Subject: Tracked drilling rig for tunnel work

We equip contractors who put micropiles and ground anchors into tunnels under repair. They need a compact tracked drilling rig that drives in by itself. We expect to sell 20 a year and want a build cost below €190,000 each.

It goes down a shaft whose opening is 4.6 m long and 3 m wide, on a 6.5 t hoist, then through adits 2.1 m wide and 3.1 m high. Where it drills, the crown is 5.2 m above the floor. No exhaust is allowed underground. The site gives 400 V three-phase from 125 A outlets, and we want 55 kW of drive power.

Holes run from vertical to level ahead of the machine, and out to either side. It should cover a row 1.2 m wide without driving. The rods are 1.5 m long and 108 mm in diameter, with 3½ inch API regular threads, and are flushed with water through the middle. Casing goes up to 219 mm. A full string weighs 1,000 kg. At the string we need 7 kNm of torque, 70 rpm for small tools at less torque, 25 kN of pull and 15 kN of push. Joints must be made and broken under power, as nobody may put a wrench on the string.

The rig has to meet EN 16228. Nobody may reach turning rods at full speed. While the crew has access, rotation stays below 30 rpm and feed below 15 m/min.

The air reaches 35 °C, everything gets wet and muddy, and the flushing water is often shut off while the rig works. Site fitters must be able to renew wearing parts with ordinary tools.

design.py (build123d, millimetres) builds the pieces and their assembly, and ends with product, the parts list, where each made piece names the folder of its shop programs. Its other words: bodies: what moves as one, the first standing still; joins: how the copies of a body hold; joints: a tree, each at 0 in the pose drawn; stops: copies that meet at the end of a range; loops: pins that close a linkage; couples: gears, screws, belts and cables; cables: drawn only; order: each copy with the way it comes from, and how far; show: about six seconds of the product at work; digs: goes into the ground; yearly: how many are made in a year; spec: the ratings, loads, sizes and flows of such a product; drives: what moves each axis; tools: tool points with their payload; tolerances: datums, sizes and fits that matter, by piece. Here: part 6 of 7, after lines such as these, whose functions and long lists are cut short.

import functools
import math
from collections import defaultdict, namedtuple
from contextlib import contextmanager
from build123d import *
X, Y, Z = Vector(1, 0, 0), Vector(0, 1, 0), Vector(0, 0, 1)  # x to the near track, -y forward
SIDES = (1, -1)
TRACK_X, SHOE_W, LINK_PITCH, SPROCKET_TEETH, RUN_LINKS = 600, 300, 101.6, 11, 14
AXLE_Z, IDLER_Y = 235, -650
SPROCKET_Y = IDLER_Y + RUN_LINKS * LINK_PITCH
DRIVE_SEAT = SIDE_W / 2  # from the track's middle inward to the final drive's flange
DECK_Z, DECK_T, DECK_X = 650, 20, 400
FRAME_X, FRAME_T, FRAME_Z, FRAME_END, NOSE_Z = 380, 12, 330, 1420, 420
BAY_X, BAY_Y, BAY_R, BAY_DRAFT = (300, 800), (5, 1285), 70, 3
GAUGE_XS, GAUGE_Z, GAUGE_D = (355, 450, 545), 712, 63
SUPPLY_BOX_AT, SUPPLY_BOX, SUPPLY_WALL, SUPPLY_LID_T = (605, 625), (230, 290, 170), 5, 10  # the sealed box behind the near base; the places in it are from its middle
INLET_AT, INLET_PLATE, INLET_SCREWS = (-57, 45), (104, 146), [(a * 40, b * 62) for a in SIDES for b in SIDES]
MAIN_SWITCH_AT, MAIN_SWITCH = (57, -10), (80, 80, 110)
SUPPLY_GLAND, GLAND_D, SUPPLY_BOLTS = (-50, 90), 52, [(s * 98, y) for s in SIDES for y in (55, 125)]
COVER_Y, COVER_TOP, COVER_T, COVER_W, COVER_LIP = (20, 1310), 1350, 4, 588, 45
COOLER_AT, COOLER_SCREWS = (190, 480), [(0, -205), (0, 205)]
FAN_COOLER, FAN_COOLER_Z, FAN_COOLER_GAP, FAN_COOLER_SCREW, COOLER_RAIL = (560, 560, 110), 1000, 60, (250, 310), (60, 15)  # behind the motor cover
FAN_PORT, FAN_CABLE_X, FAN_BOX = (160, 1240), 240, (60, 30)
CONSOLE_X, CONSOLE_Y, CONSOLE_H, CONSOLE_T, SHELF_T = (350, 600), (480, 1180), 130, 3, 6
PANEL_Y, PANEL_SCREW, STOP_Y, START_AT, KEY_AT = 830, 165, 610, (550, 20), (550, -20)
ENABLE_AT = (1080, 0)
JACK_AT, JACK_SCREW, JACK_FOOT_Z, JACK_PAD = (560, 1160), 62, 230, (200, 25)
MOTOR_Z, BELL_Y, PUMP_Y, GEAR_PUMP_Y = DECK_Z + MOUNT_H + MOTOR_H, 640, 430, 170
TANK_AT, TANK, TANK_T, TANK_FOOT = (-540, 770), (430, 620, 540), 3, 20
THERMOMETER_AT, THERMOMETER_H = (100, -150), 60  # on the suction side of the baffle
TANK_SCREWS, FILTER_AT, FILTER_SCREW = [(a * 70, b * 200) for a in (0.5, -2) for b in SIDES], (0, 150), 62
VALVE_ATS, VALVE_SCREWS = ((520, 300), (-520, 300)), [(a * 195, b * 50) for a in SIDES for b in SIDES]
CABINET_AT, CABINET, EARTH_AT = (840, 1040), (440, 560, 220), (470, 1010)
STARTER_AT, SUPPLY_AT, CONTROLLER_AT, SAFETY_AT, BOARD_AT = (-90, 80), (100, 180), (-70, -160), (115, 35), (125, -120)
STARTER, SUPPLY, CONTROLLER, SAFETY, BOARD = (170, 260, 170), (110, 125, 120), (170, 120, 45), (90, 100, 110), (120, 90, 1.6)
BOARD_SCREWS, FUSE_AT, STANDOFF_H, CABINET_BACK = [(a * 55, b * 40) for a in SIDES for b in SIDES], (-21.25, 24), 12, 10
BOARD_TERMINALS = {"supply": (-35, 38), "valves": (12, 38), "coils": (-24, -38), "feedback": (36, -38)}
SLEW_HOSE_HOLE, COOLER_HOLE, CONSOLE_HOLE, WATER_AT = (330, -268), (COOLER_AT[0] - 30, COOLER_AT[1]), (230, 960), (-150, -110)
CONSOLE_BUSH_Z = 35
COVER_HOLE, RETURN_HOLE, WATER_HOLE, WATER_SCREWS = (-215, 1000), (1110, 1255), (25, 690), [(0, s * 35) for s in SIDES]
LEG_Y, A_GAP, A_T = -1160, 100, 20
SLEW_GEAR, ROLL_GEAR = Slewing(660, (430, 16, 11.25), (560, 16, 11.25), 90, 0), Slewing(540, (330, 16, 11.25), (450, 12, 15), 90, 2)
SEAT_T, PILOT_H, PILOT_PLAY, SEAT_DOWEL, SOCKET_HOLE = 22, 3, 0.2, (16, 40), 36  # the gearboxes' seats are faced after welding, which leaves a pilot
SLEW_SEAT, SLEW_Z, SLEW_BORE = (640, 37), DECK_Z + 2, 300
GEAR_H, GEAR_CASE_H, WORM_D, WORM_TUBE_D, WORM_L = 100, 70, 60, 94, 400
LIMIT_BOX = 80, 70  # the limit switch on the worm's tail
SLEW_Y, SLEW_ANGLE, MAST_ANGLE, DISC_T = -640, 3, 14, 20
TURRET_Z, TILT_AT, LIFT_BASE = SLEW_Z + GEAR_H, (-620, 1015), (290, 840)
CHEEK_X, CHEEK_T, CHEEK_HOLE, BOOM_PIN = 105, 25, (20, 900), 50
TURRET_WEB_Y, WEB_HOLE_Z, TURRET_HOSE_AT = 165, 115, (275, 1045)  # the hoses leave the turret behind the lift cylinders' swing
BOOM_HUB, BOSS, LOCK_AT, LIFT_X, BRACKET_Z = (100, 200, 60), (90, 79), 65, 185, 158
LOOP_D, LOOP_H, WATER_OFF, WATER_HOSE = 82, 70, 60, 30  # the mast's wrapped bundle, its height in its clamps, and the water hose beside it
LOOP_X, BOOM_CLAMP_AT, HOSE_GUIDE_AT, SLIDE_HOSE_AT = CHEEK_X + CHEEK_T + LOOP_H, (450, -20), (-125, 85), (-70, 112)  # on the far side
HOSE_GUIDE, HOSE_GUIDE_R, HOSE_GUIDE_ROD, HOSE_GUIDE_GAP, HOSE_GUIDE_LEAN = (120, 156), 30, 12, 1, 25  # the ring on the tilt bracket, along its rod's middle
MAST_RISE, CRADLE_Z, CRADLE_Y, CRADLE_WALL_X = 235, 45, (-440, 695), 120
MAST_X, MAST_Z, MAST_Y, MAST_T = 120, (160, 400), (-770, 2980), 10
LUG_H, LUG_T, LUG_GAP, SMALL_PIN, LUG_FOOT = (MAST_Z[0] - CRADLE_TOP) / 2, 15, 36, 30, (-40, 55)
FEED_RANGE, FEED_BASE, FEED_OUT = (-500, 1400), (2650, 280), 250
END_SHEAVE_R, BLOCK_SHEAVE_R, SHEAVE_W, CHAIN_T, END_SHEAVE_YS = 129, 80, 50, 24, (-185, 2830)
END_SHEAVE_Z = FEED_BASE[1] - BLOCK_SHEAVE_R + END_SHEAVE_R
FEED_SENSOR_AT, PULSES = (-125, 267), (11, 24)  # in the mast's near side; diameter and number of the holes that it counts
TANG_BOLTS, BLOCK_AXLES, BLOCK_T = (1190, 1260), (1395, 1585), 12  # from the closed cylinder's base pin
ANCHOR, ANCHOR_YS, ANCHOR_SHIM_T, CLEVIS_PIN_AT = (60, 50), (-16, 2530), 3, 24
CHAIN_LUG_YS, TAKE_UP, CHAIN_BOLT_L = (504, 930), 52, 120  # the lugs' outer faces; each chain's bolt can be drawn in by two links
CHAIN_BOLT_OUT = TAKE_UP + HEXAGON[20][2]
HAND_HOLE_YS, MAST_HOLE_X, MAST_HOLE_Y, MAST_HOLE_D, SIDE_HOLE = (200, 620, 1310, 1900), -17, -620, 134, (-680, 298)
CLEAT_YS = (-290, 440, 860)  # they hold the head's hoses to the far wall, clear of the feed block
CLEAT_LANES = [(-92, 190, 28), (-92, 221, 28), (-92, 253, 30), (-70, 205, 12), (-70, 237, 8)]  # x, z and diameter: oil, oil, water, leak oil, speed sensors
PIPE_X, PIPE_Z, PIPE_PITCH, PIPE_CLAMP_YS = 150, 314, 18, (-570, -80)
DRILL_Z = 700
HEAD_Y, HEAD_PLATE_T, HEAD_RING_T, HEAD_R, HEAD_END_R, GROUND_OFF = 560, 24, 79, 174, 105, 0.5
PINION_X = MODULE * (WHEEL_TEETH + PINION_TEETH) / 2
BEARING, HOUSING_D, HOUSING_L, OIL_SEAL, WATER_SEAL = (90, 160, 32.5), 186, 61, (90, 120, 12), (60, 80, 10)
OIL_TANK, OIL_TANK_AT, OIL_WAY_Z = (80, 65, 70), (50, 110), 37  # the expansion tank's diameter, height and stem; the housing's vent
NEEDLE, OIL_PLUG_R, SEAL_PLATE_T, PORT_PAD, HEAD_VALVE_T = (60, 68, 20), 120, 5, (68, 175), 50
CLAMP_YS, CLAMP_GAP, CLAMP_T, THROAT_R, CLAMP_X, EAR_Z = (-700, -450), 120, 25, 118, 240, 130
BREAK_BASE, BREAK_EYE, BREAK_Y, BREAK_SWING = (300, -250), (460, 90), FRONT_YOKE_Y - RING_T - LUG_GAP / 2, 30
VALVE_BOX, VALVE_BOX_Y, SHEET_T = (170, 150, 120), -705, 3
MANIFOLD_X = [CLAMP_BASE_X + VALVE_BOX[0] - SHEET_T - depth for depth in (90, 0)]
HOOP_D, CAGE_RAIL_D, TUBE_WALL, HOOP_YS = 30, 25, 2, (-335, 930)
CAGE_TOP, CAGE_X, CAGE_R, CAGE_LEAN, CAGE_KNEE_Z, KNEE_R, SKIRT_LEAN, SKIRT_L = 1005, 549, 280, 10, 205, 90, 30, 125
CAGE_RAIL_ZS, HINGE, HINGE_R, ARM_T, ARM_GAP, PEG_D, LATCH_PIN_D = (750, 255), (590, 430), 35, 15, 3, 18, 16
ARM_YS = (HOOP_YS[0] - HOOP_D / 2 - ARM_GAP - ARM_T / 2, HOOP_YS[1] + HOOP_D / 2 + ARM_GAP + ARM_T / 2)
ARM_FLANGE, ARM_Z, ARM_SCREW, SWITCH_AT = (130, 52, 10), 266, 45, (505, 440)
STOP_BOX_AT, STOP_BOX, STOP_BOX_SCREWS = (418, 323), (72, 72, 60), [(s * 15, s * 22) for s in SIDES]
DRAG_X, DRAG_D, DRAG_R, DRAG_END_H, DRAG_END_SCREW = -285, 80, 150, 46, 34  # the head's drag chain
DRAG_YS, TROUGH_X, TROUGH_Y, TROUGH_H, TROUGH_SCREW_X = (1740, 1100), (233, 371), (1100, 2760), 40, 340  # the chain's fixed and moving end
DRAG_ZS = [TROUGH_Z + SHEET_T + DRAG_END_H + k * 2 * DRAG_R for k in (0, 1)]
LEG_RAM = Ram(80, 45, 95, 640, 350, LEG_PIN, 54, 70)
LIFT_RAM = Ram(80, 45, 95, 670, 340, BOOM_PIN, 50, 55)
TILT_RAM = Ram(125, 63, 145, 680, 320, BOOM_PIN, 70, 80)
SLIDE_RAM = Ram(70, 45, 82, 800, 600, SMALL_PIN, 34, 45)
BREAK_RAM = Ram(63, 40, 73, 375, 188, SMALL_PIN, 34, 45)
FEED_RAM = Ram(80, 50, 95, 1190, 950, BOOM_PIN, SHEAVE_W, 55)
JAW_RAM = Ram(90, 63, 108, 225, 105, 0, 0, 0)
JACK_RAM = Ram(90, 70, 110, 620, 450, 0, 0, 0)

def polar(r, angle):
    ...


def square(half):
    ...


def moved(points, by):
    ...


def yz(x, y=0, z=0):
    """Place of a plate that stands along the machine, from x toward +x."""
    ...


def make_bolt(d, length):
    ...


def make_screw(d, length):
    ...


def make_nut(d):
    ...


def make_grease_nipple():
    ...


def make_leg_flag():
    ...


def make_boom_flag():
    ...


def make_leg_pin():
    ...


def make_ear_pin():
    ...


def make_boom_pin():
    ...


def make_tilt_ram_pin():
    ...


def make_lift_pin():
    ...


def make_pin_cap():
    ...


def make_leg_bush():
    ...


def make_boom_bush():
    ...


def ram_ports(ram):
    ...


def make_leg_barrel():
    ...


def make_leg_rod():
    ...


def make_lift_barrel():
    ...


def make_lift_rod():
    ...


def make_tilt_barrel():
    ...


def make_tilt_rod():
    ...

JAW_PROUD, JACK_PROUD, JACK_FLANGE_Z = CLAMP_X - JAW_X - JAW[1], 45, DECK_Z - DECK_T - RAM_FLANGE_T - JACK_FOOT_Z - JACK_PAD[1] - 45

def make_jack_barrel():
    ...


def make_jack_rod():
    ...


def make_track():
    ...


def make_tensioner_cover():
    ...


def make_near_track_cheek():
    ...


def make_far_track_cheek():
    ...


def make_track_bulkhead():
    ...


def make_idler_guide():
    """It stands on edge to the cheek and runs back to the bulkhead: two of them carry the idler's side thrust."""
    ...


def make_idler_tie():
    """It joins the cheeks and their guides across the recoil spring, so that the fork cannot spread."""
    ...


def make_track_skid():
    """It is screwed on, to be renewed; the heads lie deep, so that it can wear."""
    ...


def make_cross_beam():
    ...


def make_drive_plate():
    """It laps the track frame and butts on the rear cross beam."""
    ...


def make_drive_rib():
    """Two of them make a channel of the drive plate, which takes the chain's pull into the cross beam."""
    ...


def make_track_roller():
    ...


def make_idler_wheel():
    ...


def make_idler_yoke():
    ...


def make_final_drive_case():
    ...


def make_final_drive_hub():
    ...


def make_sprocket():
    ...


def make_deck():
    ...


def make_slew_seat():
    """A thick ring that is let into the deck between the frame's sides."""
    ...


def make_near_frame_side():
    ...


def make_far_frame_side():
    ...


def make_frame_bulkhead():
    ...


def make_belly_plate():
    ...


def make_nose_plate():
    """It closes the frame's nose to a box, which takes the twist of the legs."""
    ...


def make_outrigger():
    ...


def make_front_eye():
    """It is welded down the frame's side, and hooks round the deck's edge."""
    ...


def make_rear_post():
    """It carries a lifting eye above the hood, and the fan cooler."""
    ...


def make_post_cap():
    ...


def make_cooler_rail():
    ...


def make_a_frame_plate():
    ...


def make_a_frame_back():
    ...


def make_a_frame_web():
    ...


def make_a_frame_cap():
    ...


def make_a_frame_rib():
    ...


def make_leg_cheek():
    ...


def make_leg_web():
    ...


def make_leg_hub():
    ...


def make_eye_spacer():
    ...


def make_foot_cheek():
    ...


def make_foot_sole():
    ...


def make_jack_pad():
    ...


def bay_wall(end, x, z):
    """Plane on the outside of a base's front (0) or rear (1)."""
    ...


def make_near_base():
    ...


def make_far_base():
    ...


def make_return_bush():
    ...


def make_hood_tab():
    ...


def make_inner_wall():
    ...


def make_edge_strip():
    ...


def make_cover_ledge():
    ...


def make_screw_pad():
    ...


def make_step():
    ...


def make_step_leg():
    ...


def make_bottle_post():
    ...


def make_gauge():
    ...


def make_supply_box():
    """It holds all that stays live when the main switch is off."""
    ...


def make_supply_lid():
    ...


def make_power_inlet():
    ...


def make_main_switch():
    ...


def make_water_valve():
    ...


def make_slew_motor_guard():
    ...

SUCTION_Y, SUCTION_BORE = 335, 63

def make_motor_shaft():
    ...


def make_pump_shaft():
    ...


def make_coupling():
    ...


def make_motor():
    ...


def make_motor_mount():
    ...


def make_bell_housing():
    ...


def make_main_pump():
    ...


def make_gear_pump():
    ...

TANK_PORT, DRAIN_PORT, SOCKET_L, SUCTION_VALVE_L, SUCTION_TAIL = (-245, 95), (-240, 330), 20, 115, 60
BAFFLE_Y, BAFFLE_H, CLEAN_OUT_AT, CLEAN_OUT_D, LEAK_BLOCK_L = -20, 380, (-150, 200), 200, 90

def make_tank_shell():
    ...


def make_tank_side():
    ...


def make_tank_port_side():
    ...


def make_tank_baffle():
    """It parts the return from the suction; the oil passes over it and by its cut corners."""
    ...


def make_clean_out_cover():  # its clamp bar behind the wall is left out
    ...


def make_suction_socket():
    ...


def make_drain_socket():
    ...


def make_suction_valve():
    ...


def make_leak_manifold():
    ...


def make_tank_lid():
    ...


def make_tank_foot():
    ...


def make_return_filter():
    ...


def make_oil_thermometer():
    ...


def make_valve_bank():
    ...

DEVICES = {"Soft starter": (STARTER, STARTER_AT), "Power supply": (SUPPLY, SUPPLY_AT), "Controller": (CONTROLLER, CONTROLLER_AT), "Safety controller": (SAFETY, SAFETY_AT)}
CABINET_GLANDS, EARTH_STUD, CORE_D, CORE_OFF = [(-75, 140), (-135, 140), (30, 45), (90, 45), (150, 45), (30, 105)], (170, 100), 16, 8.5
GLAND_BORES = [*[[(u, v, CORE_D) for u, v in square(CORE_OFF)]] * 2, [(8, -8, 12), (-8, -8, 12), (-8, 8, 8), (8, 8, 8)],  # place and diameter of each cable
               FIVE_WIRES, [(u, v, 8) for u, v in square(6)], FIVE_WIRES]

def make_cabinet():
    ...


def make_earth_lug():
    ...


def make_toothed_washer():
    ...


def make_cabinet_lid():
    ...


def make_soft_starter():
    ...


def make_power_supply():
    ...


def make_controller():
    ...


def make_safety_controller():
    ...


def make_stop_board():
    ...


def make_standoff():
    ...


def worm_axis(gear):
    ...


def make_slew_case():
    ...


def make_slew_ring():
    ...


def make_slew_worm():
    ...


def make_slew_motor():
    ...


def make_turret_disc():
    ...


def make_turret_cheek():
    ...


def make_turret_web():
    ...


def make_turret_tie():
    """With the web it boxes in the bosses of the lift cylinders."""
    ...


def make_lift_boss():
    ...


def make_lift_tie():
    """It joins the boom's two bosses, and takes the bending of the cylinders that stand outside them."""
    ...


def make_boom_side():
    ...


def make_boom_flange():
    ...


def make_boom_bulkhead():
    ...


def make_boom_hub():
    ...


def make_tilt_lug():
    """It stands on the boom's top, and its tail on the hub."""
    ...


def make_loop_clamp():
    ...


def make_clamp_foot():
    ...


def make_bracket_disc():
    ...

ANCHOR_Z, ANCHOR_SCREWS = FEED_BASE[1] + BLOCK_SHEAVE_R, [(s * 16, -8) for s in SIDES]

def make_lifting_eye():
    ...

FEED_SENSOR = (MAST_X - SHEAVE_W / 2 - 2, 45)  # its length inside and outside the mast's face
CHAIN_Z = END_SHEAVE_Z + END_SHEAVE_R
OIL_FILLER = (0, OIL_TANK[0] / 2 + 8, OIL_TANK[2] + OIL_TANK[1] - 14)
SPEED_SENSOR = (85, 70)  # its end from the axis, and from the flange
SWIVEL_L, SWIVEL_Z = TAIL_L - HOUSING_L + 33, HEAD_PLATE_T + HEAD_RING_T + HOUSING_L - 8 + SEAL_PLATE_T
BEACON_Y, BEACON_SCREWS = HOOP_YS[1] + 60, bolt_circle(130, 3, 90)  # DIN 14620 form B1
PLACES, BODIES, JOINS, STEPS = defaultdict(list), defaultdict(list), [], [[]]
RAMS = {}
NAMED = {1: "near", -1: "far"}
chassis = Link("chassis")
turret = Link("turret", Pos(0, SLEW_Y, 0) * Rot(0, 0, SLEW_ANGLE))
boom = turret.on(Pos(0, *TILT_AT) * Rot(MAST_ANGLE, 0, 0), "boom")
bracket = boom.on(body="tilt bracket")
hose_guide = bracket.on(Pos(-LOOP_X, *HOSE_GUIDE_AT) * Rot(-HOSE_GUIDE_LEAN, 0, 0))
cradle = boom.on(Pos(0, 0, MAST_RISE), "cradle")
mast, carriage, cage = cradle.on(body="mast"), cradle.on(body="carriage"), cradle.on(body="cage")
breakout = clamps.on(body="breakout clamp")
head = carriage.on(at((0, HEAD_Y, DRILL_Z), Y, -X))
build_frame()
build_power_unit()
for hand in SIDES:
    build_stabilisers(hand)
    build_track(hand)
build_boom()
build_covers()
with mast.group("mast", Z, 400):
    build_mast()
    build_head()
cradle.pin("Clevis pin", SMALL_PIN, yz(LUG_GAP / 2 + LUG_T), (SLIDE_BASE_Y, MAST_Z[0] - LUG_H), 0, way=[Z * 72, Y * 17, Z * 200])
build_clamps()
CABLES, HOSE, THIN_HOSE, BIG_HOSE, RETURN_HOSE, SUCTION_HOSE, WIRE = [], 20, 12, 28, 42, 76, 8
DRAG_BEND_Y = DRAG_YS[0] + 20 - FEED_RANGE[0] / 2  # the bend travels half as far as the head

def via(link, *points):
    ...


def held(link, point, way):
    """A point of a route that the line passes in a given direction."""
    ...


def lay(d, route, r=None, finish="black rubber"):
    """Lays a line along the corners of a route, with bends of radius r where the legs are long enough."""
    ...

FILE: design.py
def lay_cores(route):
    """Three phases and earth, side by side along a route."""
    points = [Vector(link.point(*p)) for link, p in route]
    ways = [(b - a).normalized() for a, b in zip(points, points[1:])]
    for corner, finish in zip(square(CORE_OFF), ["orange rubber"] * 3 + ["#8aa820 rubber"]):
        off, line = Plane((0, 0, 0), z_dir=ways[0]).from_local_coords(corner), []
        for p, a, b in zip(points, ways[:1] + ways, ways + ways[-1:]):
            off -= a * (off.dot(a + b) / a.dot(a + b))
            line.append(tuple(p + off))
        lay(CORE_D, via(chassis, *line), finish=finish)


def from_valve(s, section, v):
    """Up from a work port of the near or far bank; sections count from the middle of the machine, v picks the port."""
    x, y = s * (VALVE_ATS[0][0] - 154 + 44 * section), VALVE_ATS[0][1] + 24 * v
    return via(chassis, (x, y, DECK_Z + 150), (x, y, 880 + 24 * section))


def under_deck(s, section, v):
    x, y = s * (236 - 23 * section), VALVE_ATS[0][1] + 24 * v
    return from_valve(s, section, v) + via(chassis, (x, y, 880 + 24 * section), (x, y, 500 - 12 * v))


def across(s, section, v, x, z):
    """Down from a bank, and under the deck to the other side."""
    *route, (_, (start, y, _)) = under_deck(s, section, v)
    return route + via(chassis, (start, y, z), (x, y, z))


def into_turret(s, section, v, start=None, rises=True):
    """Forward under the deck, up through the slewing ring, back through the web, out through the cheek and up beside it."""
    lane, x, shift, out = 23 * (section - 3), s * (12 + 11 * (1 + v)), 24 * section - 60, CHEEK_X + CHEEK_T + 5
    y, low, high = TURRET_HOSE_AT[0] + shift, TURRET_Z + SEAT_T + WEB_HOLE_Z - shift, TURRET_HOSE_AT[1] - 12 * v
    return ((start or under_deck(s, section, v)) + via(chassis, (s * (236 - 23 * section), -360, 500 - 12 * v), (x, SLEW_Y + lane, 500 - 12 * v))
            + via(turret, (x, lane, low), (x, y, low), (x, y, high)) + held(turret, (s * out, y, high), X * s)
            + (held(turret, (s * (out + 62 + 12 * v), y - 30, high + 55), Z - Y) if rises else []))


def to_port(name, ram, v, ports=Z, stand_off=70):
    foot = X * ram_ports(ram)[v < 0] + ports * (ram.tube / 2 + 10)
    return via(RAMS[name], tuple(foot + ports * stand_off), tuple(foot))


def clamped(lane, level):
    """Forward through the clamp on the boom."""
    return [q for v in (20, -20) for q in held(boom, (lane - LOOP_X, BOOM_CLAMP_AT[0] + v, BOOM_CLAMP_AT[1] + level), -Y)]


def guided(lane, level):
    """Forward and up through the ring on the tilt bracket."""
    return held(hose_guide, (lane, 0, level), -Y)


def free_run(points, lane, level, lean=0, twist=0):
    """A lane of the bundle where it hangs free, from a run forward that rises by lean: the bundle's section turns with it, and twists by so much at each point."""
    off, last, route = Vector(lane, 0, level).rotate(Axis.X, -lean), -Y.rotate(Axis.X, -lean), []
    for link, point, way in points:
        way = Vector(way).normalized()
        off, last = (off - (last + way) * (off.dot(way) / (1 + last.dot(way)))).rotate(Axis((0, 0, 0), way), twist), way
        route += held(link, tuple(off + point), way)
    return route


# The slack for slew and lift; the loop for roll and slide; the water hose's own loop
BOOM_SLACK = [(chassis, (-400, -360, 1060), (-1, -6, 2))]
MAST_LOOP = [(bracket, (-345, -295, 140), (-9, -1, 1)), (bracket, (-550, -185, 70), (-3, 6, -8)), (bracket, (-495, -170, -160), (6, -5, -6)), (mast, (-120, -550, -115), (8, -4, 6))]
LOOP_TWIST = 22
WATER_LOOP = [(bracket, (-270, -295, 60), (3, -8, -5)), (bracket, (-90, -340, -25), (7, 4, -5)), (chassis, (-20, -1330, 690), (-1, 0, -9)), (chassis, (-340, -1440, 160), (-9, 1, 0)),
              (chassis, (-420, -1460, 555), (3, -5, 8)), (mast, (-85, -630, -20), (2, 1, 9))]


def to_boom(lane, level):
    """Out through the motor cover, to the clamp on the boom's far side."""
    return held(chassis, (COVER_HOLE[0] + lane, COVER_Y[0] - 30, COVER_HOLE[1] + level), -Y) + free_run(BOOM_SLACK, lane, level) + clamped(lane, level)


def to_bracket(lane, level):
    """On past the tilt pin to the ring on the bracket, which keeps the bundle under the roll gearbox at every tilt."""
    return to_boom(lane, level) + guided(lane, level)


def up_the_back(lane, level):
    """Through the clamp on the mast's back."""
    return [q for v in (50, 10) for q in held(mast, (lane, MAST_HOLE_Y - level, MAST_Z[0] - v), Z)]


def into_mast(lane, level=0):
    """Round the service loop, and in through the mast's back."""
    return to_bracket(lane, level) + free_run(MAST_LOOP, lane, level, HOSE_GUIDE_LEAN, LOOP_TWIST) + up_the_back(lane, level)


def from_far_bank(section, v, lane, level):
    """To the motor cover's hole."""
    (_, (x, y, _)), _ = route = from_valve(-1, section, v)
    z = COVER_HOLE[1] + level
    return route[:1] + via(chassis, (x, y, z), (COVER_HOLE[0] + lane, y, z))


def from_near_bank(section, v, z, lane, level):
    """Over the pumps to the motor cover's far side."""
    (_, (x, y, _)), _ = route = from_valve(1, section, v)
    return route[:1] + via(chassis, (x, y, z), (170, y, z), (60, y, z + 95), (-100, y, z + 95), (COVER_HOLE[0] + lane, 160, COVER_HOLE[1] + level)) + into_mast(lane, level)


def drag_chain(u=0, v=0):
    """A lane of the drag chain, from its fixed end round the bend to its end on the carriage."""
    x, (low, high), y = DRAG_X + u, DRAG_ZS, DRAG_BEND_Y + DRAG_R - v
    return via(mast, (x, DRAG_YS[0] - 20, low + v), (x, y, low + v), (x, y, high - v)) + via(carriage, (x, DRAG_YS[1] - 20, high - v))


def to_head(lane, out_y, out_z, u, v):
    """Up the mast's far wall in its cleats, out by a hand hole behind the cage, up through the trough's floor and through the drag chain."""
    (x, z, _), y, rise = CLEAT_LANES[lane], HAND_HOLE_YS[2] + out_y, DRAG_YS[0] - 95
    return (via(mast, (x, CLEAT_YS[0] - 55, z), (x, CLEAT_YS[-1] + 45, z), (x, y - 190, out_z), (x, y - 45, out_z), (DRAG_X + u, y + 115, out_z), (DRAG_X + u, rise, DRAG_ZS[0] + v))
            + drag_chain(u, v))


def lay_hoses():
    c, outer = chassis, 2 * HEAD_PLATE_T + HEAD_RING_T
    valve_y, valve_z = HEAD_Y + outer + PORT_PAD[1] + 35, DRILL_Z + PORT_PAD[0] + HEAD_VALVE_T / 2
    for s in SIDES:
        for v in SIDES:
            name, z = NAMED[s], 500 - 12 * v
            track, leg = (under_deck(1, 0, v), across(-1, 0, v, 213, 415) + via(c, (213, -200, z))) if s > 0 else (across(1, 1, v, -190, 460 + 12 * v), under_deck(-1, 1, v))
            tee = None if s > 0 else via(c, (190, 100 + 24 * v, z), (110, 100 + 24 * v, z - 45), (-190, 100 + 24 * v, z - 45), (-190, -150, z))  # off the near lift cylinder's hose
            lay(HOSE, track + via(c, (s * 190, 480, z), (s * 190, SPROCKET_Y + 25 * v, z), (s * 300, SPROCKET_Y + 25 * v, AXLE_Z), (s * (TRACK_X - DRIVE_SEAT - 85), SPROCKET_Y + 25 * v, AXLE_Z)))
            lay(THIN_HOSE, leg + via(c, (s * 213, -700, z), (s * 14, -1000, z), (s * 14, LEG_Y + 12 * v, z), (s * 14, LEG_Y + 12 * v, 615), (s * 110, LEG_Y + 12 * v, 600), (s * 170, LEG_Y + 12 * v, 560))
                + to_port(name + " leg", LEG_RAM, v, -Z, 45))
            stand_off, port = to_port(name + " lift", LIFT_RAM, v, Z, 80)
            lay(HOSE, into_turret(s, 2, v, tee, v < 0) + (held(*port, -Z) if v > 0 else via(port[0], (260, 0, 160)) + [stand_off, port]))
            x, y = s * JACK_AT[0] + 9 * v, JACK_AT[1]
            lay(THIN_HOSE, from_valve(s, 7, v)[:1] + via(c, (s * 674, 300 + 24 * v, 1270 + 7 * v), (s * 674, y, 1270 + 7 * v), (x, y, 1120), (x, y, JACK_FOOT_Z + JACK_PAD[1] + JACK_PROUD + JACK_RAM.closed + 14)))
    for v in SIDES:
        x, y = SLEW_HOSE_HOLE[0] + 11 * v, SLEW_HOSE_HOLE[1]
        lay(HOSE, under_deck(1, 5, v) + via(c, (x, y, 500 - 12 * v), (x, y, DECK_Z + 12)))
        lay(HOSE, into_turret(1, 3, v) + via(boom, (LIFT_X + 12 * v, 660, -40), (LIFT_X + 12 * v, 600, 235)) + to_port("tilt", TILT_RAM, v))
        x, y = -worm_axis(ROLL_GEAR).Y, WORM_L / 2 + 178 + 12 * v
        lay(HOSE, into_turret(-1, 3, v) + via(boom, (-LIFT_X - 12 * v, 620, -105), (-LIFT_X - 12 * v, 420, -105), (-312 - 12 * v, 240, -100), (-312 - 12 * v, 60, -40))
            + via(bracket, (-312 - 12 * v, 200, 90 - 12 * v), (x, y, 90 - 12 * v), (x, y, BRACKET_Z + SEAT_T)))  # outside the bundle, and to the motor from below
        y, z = SLIDE_HOSE_AT[0] + 7 * v, SLIDE_HOSE_AT[1]  # the slide's hoses leave the bundle at the bracket, and rise through the roll gearbox's bore
        lay(THIN_HOSE, from_far_bank(4, v, 33, 7 * v - 3) + to_boom(33, 7 * v - 3) + held(bracket, (-176 + 7 * v, y + 75, z - 18), Z - 4 * Y) + via(bracket, (-176 + 7 * v, y, z), (-20, y, z), (-20, y + 40, BRACKET_Z + 50))
            + via(cradle, (-55, 7 * v + 20, CRADLE_Z - 10), (-70, 7 * v + 25, MAST_Z[0] - LUG_H), (-100, 70 * v + 50, MAST_Z[0] - LUG_H)) + to_port("slide", SLIDE_RAM, v, -Y, 53))
        z = PIPE_Z + v * PIPE_PITCH / 2
        lay(14, from_near_bank(6, v, 1038, 8 * v - 16, -22) + via(mast, (8 * v - 16, MAST_HOLE_Y + 22, z), (40, SIDE_HOLE[0] + 8, z), (PIPE_X, SIDE_HOLE[0] + 8, z), (PIPE_X, PIPE_CLAMP_YS[0] - 16, z), (PIPE_X, PIPE_CLAMP_YS[0], z)), 150)
        inward = HAND_HOLE_YS[3 if v > 0 else 2] - 70
        lay(14, via(mast, (PIPE_X, PIPE_CLAMP_YS[0], z), (PIPE_X, inward - 60, z), (95, inward + 30, 290)) + to_port("feed", FEED_RAM, v, Y, 40), finish="steel")
        lay(THIN_HOSE, from_far_bank(6, v, 8 * v + 16, -22) + into_mast(8 * v + 16, -22) + via(mast, (8 * v + 16, MAST_HOLE_Y + 22, z - 20), (50, SIDE_HOLE[0] - 12, z - 5), (150, SIDE_HOLE[0] - 12, z - 5), (230, VALVE_BOX_Y, z + 40), (MANIFOLD_X[0], VALVE_BOX_Y, z + 40)), 150)
        x, top = sum(MANIFOLD_X) / 2, MAST_Z[1] - 5
        for k, (link, y, label) in enumerate(((mast, CLAMP_YS[0], "clamp"), (mast.on(body=breakout.body), CLAMP_YS[1], "breakout"))):
            start = (x + 14 * v, VALVE_BOX_Y - 20 + 22 * k)
            ends = {s: via(RAMS[f"{NAMED[s]} {label} jaw"], (0, 9 * v, JAW_RAM.closed + 62), (0, 9 * v, JAW_RAM.closed + 14)) for s in SIDES}
            lay(THIN_HOSE, via(mast, (*start, top), (*start, 540)) + via(link, (527, y + 9 * v - 30 * k, 580)) + ends[1], 80)
            z = 280 + 14 * k
            lay(THIN_HOSE, via(mast, (MANIFOLD_X[0], VALVE_BOX_Y + 20 * v, 332 + 14 * k), (215, VALVE_BOX_Y + 20 * v, 332 + 14 * k), (150, SIDE_HOLE[0] + 7 * v, z), (-260, SIDE_HOLE[0] + 7 * v, z), (-330, y + (88 + 7 * v) * (1 - 2 * k), 470)) + via(link, (-420, y + (88 + 7 * v) * (1 - 2 * k), 690), (-527, y + (88 + 9 * v) * (1 - 2 * k), 690)) + ends[-1], 80)
        lay(THIN_HOSE, via(mast, (x + 14 * v, VALVE_BOX_Y + 25, top), (x + 14 * v, VALVE_BOX_Y + 25, 450), (440, BREAK_Y - 45, 470)) + to_port("breakout", BREAK_RAM, v, -Z, 42))
        lay(BIG_HOSE, from_near_bank(4, v, 1015, 15 * v, 6) + via(mast, (15 * v, MAST_HOLE_Y - 6, 275 + 14 * v), (12 * v - 45, MAST_HOLE_Y + 200, 205 + 16 * v)) + to_head(v > 0, 0, 266 + 14.5 * v, 15 * v, -14)
            + via(carriage, (DRAG_X + 15 * v, DRAG_YS[1] - 70, DRAG_ZS[1] + 14), (20 * v - 175, valve_y + 55, valve_z), (20 * v - 175, valve_y, valve_z)), 135)
    (x, y), z = WATER_AT, DECK_Z + 40
    lay(WATER_HOSE, via(c, (COOLER_HOLE[0], COOLER_AT[1] - 105, COVER_TOP), (COOLER_HOLE[0], COOLER_AT[1] - 105, 1235), (115, 135, 1235), (115, 135, 900), (WATER_HOLE[0], 135, z), (WATER_HOLE[0], y, z), (x + 60, y, z)))
    water = via(c, (x - 60, y, z), (-430, y, z)) + free_run(BOOM_SLACK, -WATER_OFF, 0) + clamped(-WATER_OFF, 0) + guided(-WATER_OFF, 0)
    water += free_run(WATER_LOOP, 0, 0) + up_the_back(-WATER_OFF, 0) + via(mast, (-WATER_OFF, MAST_HOLE_Y, CLEAT_LANES[2][1]))
    y = HEAD_Y + SWIVEL_Z + SWIVEL_L + 55
    lay(WATER_HOSE, water + to_head(2, 0, 309.5, 0, 16) + via(carriage, (DRAG_X, y + 91, DRAG_ZS[1] - 16), (0, y + 91, DRILL_Z), (0, y, DRILL_Z)), 135)
    lay(LOOP_D, into_mast(0))  # the bundle's spiral wrap
    lay(DRAG_D, drag_chain(), DRAG_R, "black plastic")
    (x, y), low, high = OIL_TANK_AT, HEAD_PLATE_T + HEAD_RING_T + OIL_WAY_Z, outer + OIL_FILLER[2]
    lay(5, via(head, (0, HOUSING_D / 2, low), (0, 130, low), (-25, 130, low + 30), (-25, y, high), (x - OIL_TANK[0] / 2, y, high)))  # the upper bearing's vent
    bank_end = VALVE_ATS[0][0] - 178
    sockets, (suction, drain) = TANK_AT[0] + TANK[0] / 2 + SOCKET_L, moved([TANK_PORT, DRAIN_PORT], (TANK_AT[1], DECK_Z + TANK_FOOT))
    knee, elbow = Vector(sockets + SUCTION_VALVE_L, *suction), Vector(0, SUCTION_Y, suction[1])
    way = (elbow - knee).normalized()
    lay(SUCTION_HOSE, via(c, tuple(knee + way * SUCTION_TAIL), tuple(elbow - way * 45)))
    lay(RETURN_HOSE, via(c, (0, SUCTION_Y - 45, 742), (0, 100, 728), (0, 100, MOTOR_Z - 52)))  # the gear pump's suction
    end, y, z = sockets + LEAK_BLOCK_L, *drain
    lay(HOSE, via(c, (-72, 385, MOTOR_Z + 30), (-150, 385, MOTOR_Z + 30), (-150, y, z + 40), (end, y, z)))  # case drains: the main pump's, the tracks' and the head's
    for s in SIDES:
        x = end - 25 + 8 * s
        lay(THIN_HOSE, via(c, (s * (TRACK_X - DRIVE_SEAT - 85), SPROCKET_Y, AXLE_Z - 40), (s * 150, SPROCKET_Y, AXLE_Z - 40), (s * 150, SPROCKET_Y, 445), (s * 150, 460, 445), (x, 385, 470), (x, 385, z), (x, y - 16, z)))
    lay(THIN_HOSE, via(c, (end - 55, y - 16, z), (end - 55, 200, z + 25), (COVER_HOLE[0], 120, COVER_HOLE[1] - 10)) + into_mast(0, -10) + via(mast, (0, MAST_HOLE_Y + 10, 205), (-20, MAST_HOLE_Y + 100, 185)) + to_head(3, 30, 262, 26, 10)
        + via(carriage, (DRAG_X + 26, DRAG_YS[1] - 55, DRAG_ZS[1] - 10), (-115, valve_y + 70, valve_z + 12), (-115, valve_y, valve_z + 12)), 135)
    lay(8, via(c, (35, 240, MOTOR_Z + 115), (262, 240, MOTOR_Z + 115), (262, 255, 765), (bank_end, 255, 765)))  # the main pump's load-sensing line
    lay(BIG_HOSE, via(c, (72, 240, MOTOR_Z), (185, 240, MOTOR_Z), (215, 245, 740), (bank_end, 272, 740)))  # main pump to the near bank
    lay(HOSE, via(c, (-40, 110, MOTOR_Z), (-150, 110, MOTOR_Z), (-215, 245, 740), (-bank_end, 272, 740)))  # gear pump to the far bank
    x, y = COOLER_HOLE  # returns, through both coolers to the filter
    lay(RETURN_HOSE, via(c, (bank_end, 328, 740), (190, 380, 740), (x, y - 55, 1150), (x, y - 55, COVER_TOP)))
    lay(BIG_HOSE, via(c, (-bank_end, 328, 740), (-190, 360, 740), (-190, 420, 1215), (x, y - 5, 1215), (x, y - 5, COVER_TOP)))
    (u, z), port = FAN_PORT, FRAME_END + COOLER_RAIL[1] + FAN_COOLER_GAP - 20
    lay(RETURN_HOSE, via(c, (x, y + 80, COVER_TOP), (x, y + 80, z - 25), (u, 850, z), (u, port, z)))
    lay(RETURN_HOSE, via(c, (-u, port, z), (-u, RETURN_HOLE[0], z), (-280, *RETURN_HOLE), (TANK_AT[0], *RETURN_HOLE), (TANK_AT[0], TANK_AT[1] + FILTER_AT[1] + 52, RETURN_HOLE[1])))
    for k, x in enumerate(GAUGE_XS):
        lay(6, via(c.on(Location(bay_wall(0, x, GAUGE_Z))), (0, 0, -50), (0, 0, -90)) + via(c, (388 + 88 * k, 170, 690), (388 + 88 * k, 250, 690)))


def lay_chains():
    """Two leaf chains, BL844, 169 kN: each from its anchor round the cylinder's block and an end sheave to the carriage."""
    block = mast.on(body="feed block")
    for s, anchor, axle, sheave_y, end in zip(SIDES, ANCHOR_YS, reversed(BLOCK_AXLES), END_SHEAVE_YS, CHAIN_LUG_YS):
        points = [(mast, anchor + s * (ANCHOR[0] / 2 + CLEVIS_PIN_AT), ANCHOR_Z, Y * s)]
        for link, y, z, r, start in ((block, FEED_BASE[0] - FEED_OUT - axle, FEED_BASE[1], BLOCK_SHEAVE_R, 90), (mast, sheave_y, END_SHEAVE_Z, END_SHEAVE_R, -90)):
            for u, v in (polar(1, start - s * turn) for turn in range(0, 181, 45)):
                points.append((link, y + r * u, z + r * v, Vector(0, v, -u) * s))
        points.append((carriage, end - s * (CHAIN_BOLT_OUT + CLEVIS_PIN_AT), CHAIN_Z, Y * s))
        for run in (points[:4], points[3:]):  # anchor to block, and block to carriage
            CABLES.append({"d": CHAIN_T, "finish": "blackened steel", "through": [[link.body, link.point(0, u, z), link.way(v)] for link, u, z, v in run]})


def lay_wires():
    c, box, floor = chassis, chassis.on(yz(BAY_X[0], *CABINET_AT)), -CABINET[1] / 2

    def terminal(name, end, u=0):
        """From the upper (1) or lower (-1) row of a device's terminals."""
        size, centre = DEVICES[name]
        x, y, z = centre[0] + u, centre[1] + end * (size[1] / 2 - 18), CABINET_BACK + size[2] - 14
        return via(box, (x, y, z), (x, y + end * 45, z))

    def on_board(name):
        x, y = moved([BOARD_TERMINALS[name]], BOARD_AT)[0]
        return via(box, *[(x, y + math.copysign(v, BOARD_TERMINALS[name][1]), 30) for v in (4, 42)])

    def bridge(a, b, z, finish="grey rubber"):
        """From one terminal to another, z above the cabinet's back."""
        lay(6, a + via(box, *[(*end[-1][1][:2], z) for end in (a, b)]) + b[::-1], finish=finish)

    def out(gland, bore):
        """Down through a gland, and forward over the deck to the inner wall's opening."""
        (x, deep), (u, z, _) = CABINET_GLANDS[gland], GLAND_BORES[gland][bore]
        rank, rise = (1, 385) if gland == 5 else (gland, 350)
        y, low = 500 + 18 * rank + z, 745 - 18 * rank + z
        return via(box, *[(x + u, floor + v, deep + z) for v in (35, -9, low - CABINET_AT[1] - floor)]) + via(c, (rise + u, y, low), (rise + u, y, 950 - u), (245, y, 950 - u))

    def to_cover(lane, level):
        """Over the bell housing to the motor cover's far side."""
        return via(c, (215, 520 + lane, 1140), (-160, 470 + lane, 1140), (COVER_HOLE[0] + lane, 180, COVER_HOLE[1] + level))

    def to_mast(start, lane):
        return start + to_cover(lane, 26) + into_mast(lane, 26) + via(mast, (lane, MAST_HOLE_Y - 26, 275))

    def to_arm(s, z):
        """Out by the mast's side hole to the front cage arm."""
        return via(mast, (s * 150, SIDE_HOLE[0] + 5, z), (s * 215, SIDE_HOLE[0] + 130, z))

    def cores(gland):
        x, deep = CABINET_GLANDS[gland]
        return via(box, (x, STARTER_AT[1] - STARTER[1] / 2, deep), (x, floor - 80, deep))

    supply, face, (x, y), half = c.on(Location(bay_wall(1, *SUPPLY_BOX_AT))), SUPPLY_BOX[2] + SUPPLY_LID_T, MAIN_SWITCH_AT, MAIN_SWITCH[1] / 2
    lay_cores(cores(0) + via(c, (440, 880, 690), (650, 1020, 715)) + via(supply, (*SUPPLY_GLAND, -130), (*SUPPLY_GLAND, 60), (x, SUPPLY_GLAND[1], 95), (x, y + half, 95)))
    lay_cores(via(supply, (*INLET_AT, face), (*INLET_AT, 110), (INLET_AT[0], -112, 110), (x, -112, 110), (x, y - half, 110)))
    lay_cores(cores(1) + via(c, (440, 470, 680), (440, 470, 1010), (245, 470, 1010), (215, 640, 1185), (215, 840, 1185), (115, 840, 1185)))
    lay(WIRE, terminal("Soft starter", -1, 66) + via(box, (-10, -130, 150)) + out(2, 2) + via(c, (250, 660, 1130), (215, 930, 1130), (115, 930, 1130)))  # the motor's thermistors
    bridge(terminal("Soft starter", 1, 40), terminal("Power supply", 1), 205, "orange rubber")
    lay(6, terminal("Power supply", -1, 15)[:1] + terminal("Safety controller", 1)[:1], finish="grey rubber")
    bridge(terminal("Power supply", -1, -25), on_board("supply"), 158)
    bridge(terminal("Power supply", -1, -35), terminal("Controller", 1, 65), 166)
    bridge(on_board("valves"), terminal("Controller", 1, 55), 75)
    for name, u in (("coils", -10), ("feedback", -2)):
        bridge(terminal("Safety controller", -1, u), on_board(name), 148)
    bridge(terminal("Safety controller", -1, -18), terminal("Soft starter", -1, 57), 207)  # contactors and their mirror contacts
    bridge(terminal("Safety controller", -1, -26), terminal("Controller", 1, 45), 146)  # release and creep mode
    lay(6, terminal("Controller", 1, 30) + terminal("Soft starter", -1, 48)[::-1], finish="grey rubber")  # run command
    lay(12, terminal("Controller", -1, 26) + out(2, 0)[:-2] + via(c, (400, 445, 730), (400, 405, 730)))  # the coils' looms
    lay(12, terminal("Controller", -1, 12) + out(2, 1) + via(c, (200, 500, 1100), (-170, 470, 1100), (-215, 440, 900), (-400, 450, 880), (-400, 450, 730), (-400, 405, 730)))
    lay(WIRE, to_mast(terminal("Controller", -1, 0) + out(2, 3), 17) + via(mast, (150, SIDE_HOLE[0] - 24, 278), (215, VALVE_BOX_Y - 32, 322), (MANIFOLD_X[0], VALVE_BOX_Y - 32, 322)))  # the clamps' selector valves
    x, y, z = box.point(EARTH_STUD[0] - 32, floor - 4.5, EARTH_STUD[1])
    lay(WIRE, via(c, (x, y, z), (x, y - 50, z), (x - 20, y - 50, DECK_Z + 4.5), (x - 20, EARTH_AT[1], DECK_Z + 4.5), (EARTH_AT[0] - 32, EARTH_AT[1], DECK_Z + 4.5)), finish="#8aa820 rubber")  # the frame's earth
    z, low, back = COVER_TOP + SHELF_T + CONSOLE_H / 2 - 12, COVER_TOP + SHELF_T + CONSOLE_BUSH_Z, CONSOLE_X[1] - 47
    for u, v, start, end in ((5, -5, terminal("Controller", -1, 65) + out(3, 0), ((440, 960, z), (CONSOLE_X[1] - 80, 930, z))),  # the levers, by CAN
                             (-5, -5, terminal("Safety controller", -1, 4) + out(4, 3), ((420, 940, z), (450, STOP_Y, z), (back, STOP_Y, z))),
                             (-5, 5, terminal("Safety controller", 1, -25) + via(box, (90, 112, 150), (90, -60, 150)) + out(5, 1), ((440, 930, z + 10), (CONSOLE_X[1] - 80, 890, z + 10))),  # the receiver's stop relays
                             (5, 5, terminal("Safety controller", 1, -15) + via(box, (100, 112, 150), (100, -60, 150)) + out(5, 2), ((450, ENABLE_AT[0], z), (back, ENABLE_AT[0], z)))):
        x, y = CONSOLE_HOLE[0] - v, CONSOLE_HOLE[1] + u
        lay(WIRE, start + via(c, (260, 620, 1240 + u), (x, y, 1260), (x, y, low + v), (390, y, low + v), *end))
    lay(WIRE, terminal("Safety controller", 1, 15) + via(box, (130, 112, 150), (130, -60, 150)) + out(5, 3)[:-2] + via(c, (444, 435, 730), (444, 405, 730)))  # the creep valve's coil and position switch
    for y, v in (START_AT, KEY_AT):  # the console's cable runs on to the start button and the key
        lay(6, via(c, (back, STOP_Y, z + v / 4), (back - 40, STOP_Y, z + v / 4), (back - 40, y, z + v), (back, y, z + v)), finish="grey rubber")
    x, y, z = *moved([FILTER_AT], TANK_AT)[0], DECK_Z + TANK_FOOT + TANK[2] + 78
    lay(WIRE, terminal("Controller", -1, 56) + out(3, 1) + via(c, (205, 530, 1120), (-200, 500, 1120), (-245, 490, 1025), (-314, 490, 1025), (-314, 490, z + 10), (x, 700, z + 10), (x, y, z + 30), (x, y, z)))  # the filter's switches
    u, v = moved([THERMOMETER_AT], TANK_AT)[0]
    lay(6, via(c, (x, y, z), (x, y, z + 22), (u, v + 80, z + 12), (u, v, z + 12), (u, v, DECK_Z + TANK_FOOT + TANK[2] + 8 + THERMOMETER_H)), finish="grey rubber")  # their cable runs on to the thermometer
    lay(WIRE, terminal("Soft starter", -1, 39) + via(box, (-40, -130, 150)) + out(5, 0) + via(c, (262, 600, 1200), (FAN_CABLE_X + 22, 1100, 1200), (FAN_CABLE_X, 1200, FAN_PORT[1]), (FAN_CABLE_X, FRAME_END + COOLER_RAIL[1] + FAN_COOLER_GAP - FAN_BOX[1], FAN_PORT[1])))  # the cooler's fan
    tail = -WORM_L / 2 - LIMIT_BOX[0] / 2
    x, y, z = tail, SLEW_Y + worm_axis(SLEW_GEAR).Y, SLEW_Z + (WORM_TUBE_D + LIMIT_BOX[1]) / 2
    lay(WIRE, terminal("Controller", -1, 47) + out(3, 2) + to_cover(-40, -5) + via(c, (COVER_HOLE[0] - 40, -150, COVER_HOLE[1] - 5), (x, y, z + 120), (x, y, z)))  # limit switches of slew and roll
    x, z = -worm_axis(ROLL_GEAR).Y, BRACKET_Z + SEAT_T + (WORM_TUBE_D - LIMIT_BOX[1]) / 2
    lay(WIRE, terminal("Controller", -1, 38) + out(3, 3) + to_cover(-26, 24) + to_bracket(-26, 24) + via(bracket, (x, tail, z - 50), (x, tail, z)))
    y, z = HEAD_Y + 2 * HEAD_PLATE_T + HEAD_RING_T + SPEED_SENSOR[1], DRILL_Z + SPEED_SENSOR[0]
    lay(WIRE, terminal("Safety controller", 1, 25) + via(box, (140, 112, 150), (140, -60, 150)) + out(5, 4) + to_cover(26, 24) + into_mast(26, 24) + via(mast, (26, MAST_HOLE_Y - 24, 285), (-40, MAST_HOLE_Y + 180, 280))
        + to_head(4, 30, 296, -26, 10) + via(carriage, (DRAG_X - 26, DRAG_YS[1] - 70, DRAG_ZS[1] - 10), (DRAG_X - 26, y, z + 40), (-PINION_X, y, z + 40), (-PINION_X, y, z)), 135)  # the head's two speed sensors
    lay(6, via(carriage, (-PINION_X, y, z), (-PINION_X, y, z + 30), (-70, y + 12, z + 80), (70, y + 12, z + 80), (PINION_X, y, z + 30), (PINION_X, y, z)), finish="grey rubber")
    y = ARM_YS[0] + ARM_T / 2 + 12
    lay(WIRE, to_mast(terminal("Safety controller", -1, 11) + out(4, 2), 8.5) + to_arm(1, 266) + via(mast, (230, ARM_YS[0] - 20, 300), (330, y, 335), (SWITCH_AT[0] - 90, y, SWITCH_AT[1]), (SWITCH_AT[0] - 30, y, SWITCH_AT[1])), 150)
    lay(6, via(mast, (SWITCH_AT[0] - 30, y, SWITCH_AT[1] - 25), (445, -325, 400), (350, -300, 315), (250, -220, 285), (200, *FEED_SENSOR_AT), (MAST_X + FEED_SENSOR[1], *FEED_SENSOR_AT)), finish="grey rubber")  # the cage switch's cable runs on to the feed's speed sensor
    for s, u, bore, lane in ((1, 18, 1, 0), (-1, 25, 0, -8.5)):
        x, y, z = s * (STOP_BOX_AT[0] - STOP_BOX[0] / 2), ARM_YS[0] - (ARM_T + STOP_BOX[2]) / 2, STOP_BOX_AT[1]
        lay(WIRE, to_mast(terminal("Safety controller", -1, u) + out(4, bore), lane) + to_arm(s, 276) + via(mast, (s * 240, y, z), (x, y, z)), 150)
    y, front = HOOP_YS[0] + 25, ARM_YS[0] - ARM_T / 2 - 22  # the beacon's wire runs ahead of the arm, passes the front hinge, and follows the hoop and the roof
    lay(WIRE, to_mast(terminal("Controller", -1, -12) + via(box, (60, -240, 53)) + out(3, 4), -17) + to_arm(-1, 266) + via(mast, (-240, front, 340), (-400, front, 385), (-HINGE[0], front, HINGE[1]))
        + via(cage, (-560, front, 520), (-560, y, 590), (20 - CAGE_X, y, CAGE_TOP - 20), (0, y, CAGE_TOP - 20), (0, HOOP_YS[1] - 120, CAGE_TOP - 20), (0, BEACON_Y, CAGE_TOP - 55), (0, BEACON_Y, CAGE_TOP + HOOP_D / 2 + 4)), 250)


lay_hoses()
lay_chains()
lay_wires()

if __name__ == "__main__":
    assembly = Compound(children=[
        *[place * make_deck() for place in PLACES["Deck"]],  # Deck
        *[place * make_slew_seat() for place in PLACES["Slew seat"]],  # Slew seat
        *[place * make_near_frame_side() for place in PLACES["Near frame side"]],  # Near frame side
        *[place * make_far_frame_side() for place in PLACES["Far frame side"]],  # Far frame side
        *[place * make_frame_bulkhead() for place in PLACES["Frame bulkhead"]],  # Frame bulkhead
        *[place * make_belly_plate() for place in PLACES["Belly plate"]],  # Belly plate

        *[place * make_a_frame_back() for place in PLACES["A frame back"]],  # A frame back
        *[place * make_a_frame_web() for place in PLACES["A frame web"]],  # A frame web
        *[place * make_a_frame_plate() for place in PLACES["A frame plate"]],  # A frame plate
        *[place * make_a_frame_cap() for place in PLACES["A frame cap"]],  # A frame cap
        *[place * make_a_frame_rib() for place in PLACES["A frame rib"]],  # A frame rib
        *[place * make_nose_plate() for place in PLACES["Nose plate"]],  # Nose plate
        *[place * make_cross_beam() for place in PLACES["Cross beam"]],  # Cross beam
        *[place * make_outrigger() for place in PLACES["Outrigger"]],  # Outrigger
        *[place * make_front_eye() for place in PLACES["Front eye"]],  # Front eye
        *[place * make_rear_post() for place in PLACES["Rear post"]],  # Rear post
        *[place * make_post_cap() for place in PLACES["Post cap"]],  # Post cap
        *[place * make_lifting_eye() for place in PLACES["Lifting eye"]],  # Lifting eye
        *[place * make_far_track_cheek() for place in PLACES["Far track cheek"]],  # Far track cheek
        *[place * make_near_track_cheek() for place in PLACES["Near track cheek"]],  # Near track cheek
        *[place * make_track_bulkhead() for place in PLACES["Track bulkhead"]],  # Track bulkhead
        *[place * make_idler_tie() for place in PLACES["Idler tie"]],  # Idler tie
        *[place * make_idler_guide() for place in PLACES["Idler guide"]],  # Idler guide
        *[place * make_track_skid() for place in PLACES["Track skid"]],  # Track skid
        *[place * make_drive_plate() for place in PLACES["Drive plate"]],  # Drive plate
        *[place * make_drive_rib() for place in PLACES["Drive rib"]],  # Drive rib
        *[place * make_inner_wall() for place in PLACES["Inner wall"]],  # Inner wall
        *[place * make_near_base() for place in PLACES["Near base"]],  # Near base
        *[place * make_hood_tab() for place in PLACES["Hood tab"]],  # Hood tab
        *[place * make_cover_ledge() for place in PLACES["Cover ledge"]],  # Cover ledge
        *[place * make_screw_pad() for place in PLACES["Screw pad"]],  # Screw pad
        *[place * make_far_base() for place in PLACES["Far base"]],  # Far base
        *[place * make_cooler_rail() for place in PLACES["Cooler rail"]],  # Cooler rail
        *[place * make_step() for place in PLACES["Step"]],  # Step
        *[place * make_step_leg() for place in PLACES["Step leg"]],  # Step leg
        *[place * make_bottle_post() for place in PLACES["Bottle post"]],  # Bottle post
        *[place * make_edge_strip() for place in PLACES["Edge strip"]],  # Edge strip
        *[place * make_return_bush() for place in PLACES["Return bush"]],  # Return bush
        *[place * make_tank_shell() for place in PLACES["Tank shell"]],  # Tank shell
        *[place * make_tank_port_side() for place in PLACES["Tank port side"]],  # Tank port side
        *[place * make_tank_side() for place in PLACES["Tank side"]],  # Tank side
        *[place * make_tank_baffle() for place in PLACES["Tank baffle"]],  # Tank baffle
        *[place * make_tank_lid() for place in PLACES["Tank lid"]],  # Tank lid
        *[place * make_drain_socket() for place in PLACES["Drain socket"]],  # Drain socket
        *[place * make_tank_foot() for place in PLACES["Tank foot"]],  # Tank foot
        *[place * make_suction_socket() for place in PLACES["Suction socket"]],  # Suction socket
        *[place * make_clean_out_cover() for place in PLACES["Clean out cover"]],  # Clean out cover
        *[place * make_oil_thermometer() for place in PLACES["Oil thermometer"]],  # Oil thermometer
        *[place * make_return_filter() for place in PLACES["Return filter"]],  # Return filter
        *[place * make_screw(8, 20) for place in PLACES["Screw M8x20"]],  # Screw M8x20
        *[place * make_bolt(12, 35) for place in PLACES["Bolt M12x35"]],  # Bolt M12x35
        *[place * make_suction_valve() for place in PLACES["Suction valve"]],  # Suction valve
        *[place * make_leak_manifold() for place in PLACES["Leak manifold"]],  # Leak manifold
        *[place * make_motor_shaft() for place in PLACES["Motor shaft"]],  # Motor shaft
        *[place * make_motor() for place in PLACES["Motor"]],  # Motor
        *[place * make_coupling() for place in PLACES["Coupling"]],  # Coupling
        *[place * make_motor_mount() for place in PLACES["Motor mount"]],  # Motor mount
        *[place * make_nut(16) for place in PLACES["Nut M16"]],  # Nut M16
        *[place * make_bell_housing() for place in PLACES["Bell housing"]],  # Bell housing
        *[place * make_bolt(16, 60) for place in PLACES["Bolt M16x60"]],  # Bolt M16x60
        *[place * make_pump_shaft() for place in PLACES["Pump shaft"]],  # Pump shaft
        *[place * make_main_pump() for place in PLACES["Main pump"]],  # Main pump
        *[place * make_screw(16, 40) for place in PLACES["Screw M16x40"]],  # Screw M16x40
        *[place * make_gear_pump() for place in PLACES["Gear pump"]],  # Gear pump
        *[place * make_screw(10, 25) for place in PLACES["Screw M10x25"]],  # Screw M10x25
        *[place * make_bolt(16, 40) for place in PLACES["Bolt M16x40"]],  # Bolt M16x40
        *[place * make_earth_lug() for place in PLACES["Earth lug"]],  # Earth lug
        *[place * make_toothed_washer() for place in PLACES["Toothed washer"]],  # Toothed washer
        *[place * make_bolt(8, 12) for place in PLACES["Bolt M8x12"]],  # Bolt M8x12
        *[place * make_valve_bank() for place in PLACES["Valve bank"]],  # Valve bank
        *[place * make_cabinet() for place in PLACES["Cabinet"]],  # Cabinet
        *[place * make_nut(8) for place in PLACES["Nut M8"]],  # Nut M8
        *[place * make_screw(8, 25) for place in PLACES["Screw M8x25"]],  # Screw M8x25
        *[place * make_soft_starter() for place in PLACES["Soft starter"]],  # Soft starter
        *[place * make_screw(6, 12) for place in PLACES["Screw M6x12"]],  # Screw M6x12
        *[place * make_power_supply() for place in PLACES["Power supply"]],  # Power supply
        *[place * make_controller() for place in PLACES["Controller"]],  # Controller
        *[place * make_safety_controller() for place in PLACES["Safety controller"]],  # Safety controller
        *[place * make_standoff() for place in PLACES["Standoff"]],  # Standoff
        *[place * make_stop_board() for place in PLACES["Stop board"]],  # Stop board
        *[place * make_screw(3, 6) for place in PLACES["Screw M3x6"]],  # Screw M3x6
        *[place * make_cabinet_lid() for place in PLACES["Cabinet lid"]],  # Cabinet lid
        *[place * make_gauge() for place in PLACES["Gauge"]],  # Gauge
        *[place * make_supply_box() for place in PLACES["Supply box"]],  # Supply box
        *[place * make_bolt(8, 16) for place in PLACES["Bolt M8x16"]],  # Bolt M8x16
        *[place * make_supply_lid() for place in PLACES["Supply lid"]],  # Supply lid
        *[place * make_power_inlet() for place in PLACES["Power inlet"]],  # Power inlet
        *[place * make_screw(6, 16) for place in PLACES["Screw M6x16"]],  # Screw M6x16
        *[place * make_main_switch() for place in PLACES["Main switch"]],  # Main switch
        *[place * make_screw(6, 20) for place in PLACES["Screw M6x20"]],  # Screw M6x20
        *[place * make_water_valve() for place in PLACES["Water valve"]],  # Water valve
        *[place * make_leg_cheek() for place in PLACES["Leg cheek"]],  # Leg cheek
        *[place * make_leg_web() for place in PLACES["Leg web"]],  # Leg web
        *[place * make_leg_hub() for place in PLACES["Leg hub"]],  # Leg hub
        *[place * make_grease_nipple() for place in PLACES["Grease nipple"]],  # Grease nipple
        *[place * make_leg_bush() for place in PLACES["Leg bush"]],  # Leg bush
        *[place * make_leg_pin() for place in PLACES["Leg pin"]],  # Leg pin
        *[place * make_leg_flag() for place in PLACES["Leg flag"]],  # Leg flag
        *[place * make_bolt(10, 20) for place in PLACES["Bolt M10x20"]],  # Bolt M10x20
        *[place * make_foot_sole() for place in PLACES["Foot sole"]],  # Foot sole
        *[place * make_foot_cheek() for place in PLACES["Foot cheek"]],  # Foot cheek
        *[place * make_leg_barrel() for place in PLACES["Leg barrel"]],  # Leg barrel
        *[place * make_leg_rod() for place in PLACES["Leg rod"]],  # Leg rod
        *[place * make_eye_spacer() for place in PLACES["Eye spacer"]],  # Eye spacer
        *[place * make_ear_pin() for place in PLACES["Ear pin"]],  # Ear pin
        *[place * make_jack_barrel() for place in PLACES["Jack barrel"]],  # Jack barrel
        *[place * make_jack_rod() for place in PLACES["Jack rod"]],  # Jack rod
        *[place * make_jack_pad() for place in PLACES["Jack pad"]],  # Jack pad
        *[place * make_idler_wheel() for place in PLACES["Idler wheel"]],  # Idler wheel
        *[place * make_idler_yoke() for place in PLACES["Idler yoke"]],  # Idler yoke
        *[place * make_bolt(20, 45) for place in PLACES["Bolt M20x45"]],  # Bolt M20x45
        *[place * make_track_roller() for place in PLACES["Track roller"]],  # Track roller
        *[place * make_bolt(16, 35) for place in PLACES["Bolt M16x35"]],  # Bolt M16x35
        *[place * make_tensioner_cover() for place in PLACES["Tensioner cover"]],  # Tensioner cover
        *[place * make_final_drive_case() for place in PLACES["Final drive case"]],  # Final drive case
        *[place * make_final_drive_hub() for place in PLACES["Final drive hub"]],  # Final drive hub
        *[place * make_screw(12, 35) for place in PLACES["Screw M12x35"]],  # Screw M12x35
        *[place * make_sprocket() for place in PLACES["Sprocket"]],  # Sprocket
        *[place * make_screw(12, 45) for place in PLACES["Screw M12x45"]],  # Screw M12x45
        *[place * make_track() for place in PLACES["Track"]],  # Track
        *[place * make_slew_ring() for place in PLACES["Slew ring"]],  # Slew ring
        *[place * make_slew_worm() for place in PLACES["Slew worm"]],  # Slew worm
        *[place * make_slew_motor() for place in PLACES["Slew motor"]],  # Slew motor
        *[place * make_slew_case() for place in PLACES["Slew case"]],  # Slew case
        *[place * make_bolt(16, 100) for place in PLACES["Bolt M16x100"]],  # Bolt M16x100
        *[place * make_slew_motor_guard() for place in PLACES["Slew motor guard"]],  # Slew motor guard
        *[place * make_bolt(8, 20) for place in PLACES["Bolt M8x20"]],  # Bolt M8x20
        *[place * make_turret_disc() for place in PLACES["Turret disc"]],  # Turret disc
        *[place * make_turret_cheek() for place in PLACES["Turret cheek"]],  # Turret cheek
        *[place * make_turret_web() for place in PLACES["Turret web"]],  # Turret web
        *[place * make_lift_boss() for place in PLACES["Lift boss"]],  # Lift boss
        *[place * make_turret_tie() for place in PLACES["Turret tie"]],  # Turret tie
        *[place * make_bolt(16, 50) for place in PLACES["Bolt M16x50"]],  # Bolt M16x50
        *[place * make_boom_side() for place in PLACES["Boom side"]],  # Boom side
        *[place * make_boom_flange() for place in PLACES["Boom flange"]],  # Boom flange
        *[place * make_boom_bulkhead() for place in PLACES["Boom bulkhead"]],  # Boom bulkhead
        *[place * make_boom_hub() for place in PLACES["Boom hub"]],  # Boom hub
        *[place * make_lift_tie() for place in PLACES["Lift tie"]],  # Lift tie
        *[place * make_tilt_lug() for place in PLACES["Tilt lug"]],  # Tilt lug
        *[place * make_clamp_foot() for place in PLACES["Clamp foot"]],  # Clamp foot
        *[place * make_loop_clamp() for place in PLACES["Loop clamp"]],  # Loop clamp
        *[place * make_boom_bush() for place in PLACES["Boom bush"]],  # Boom bush
        *[place * make_boom_pin() for place in PLACES["Boom pin"]],  # Boom pin
        *[place * make_boom_flag() for place in PLACES["Boom flag"]],  # Boom flag
        *[place * make_lift_pin() for place in PLACES["Lift pin"]],  # Lift pin
        *[place * make_screw(12, 25) for place in PLACES["Screw M12x25"]],  # Screw M12x25
        *[place * make_lift_barrel() for place in PLACES["Lift barrel"]],  # Lift barrel
        *[place * make_lift_rod() for place in PLACES["Lift rod"]],  # Lift rod
        *[place * make_pin_cap() for place in PLACES["Pin cap"]],  # Pin cap
        *[place * make_tilt_barrel() for place in PLACES["Tilt barrel"]],  # Tilt barrel
        *[place * make_tilt_rod() for place in PLACES["Tilt rod"]],  # Tilt rod
        *[place * make_tilt_ram_pin() for place in PLACES["Tilt ram pin"]],  # Tilt ram pin
        *[place * make_bracket_disc() for place in PLACES["Bracket disc"]],  # Bracket disc
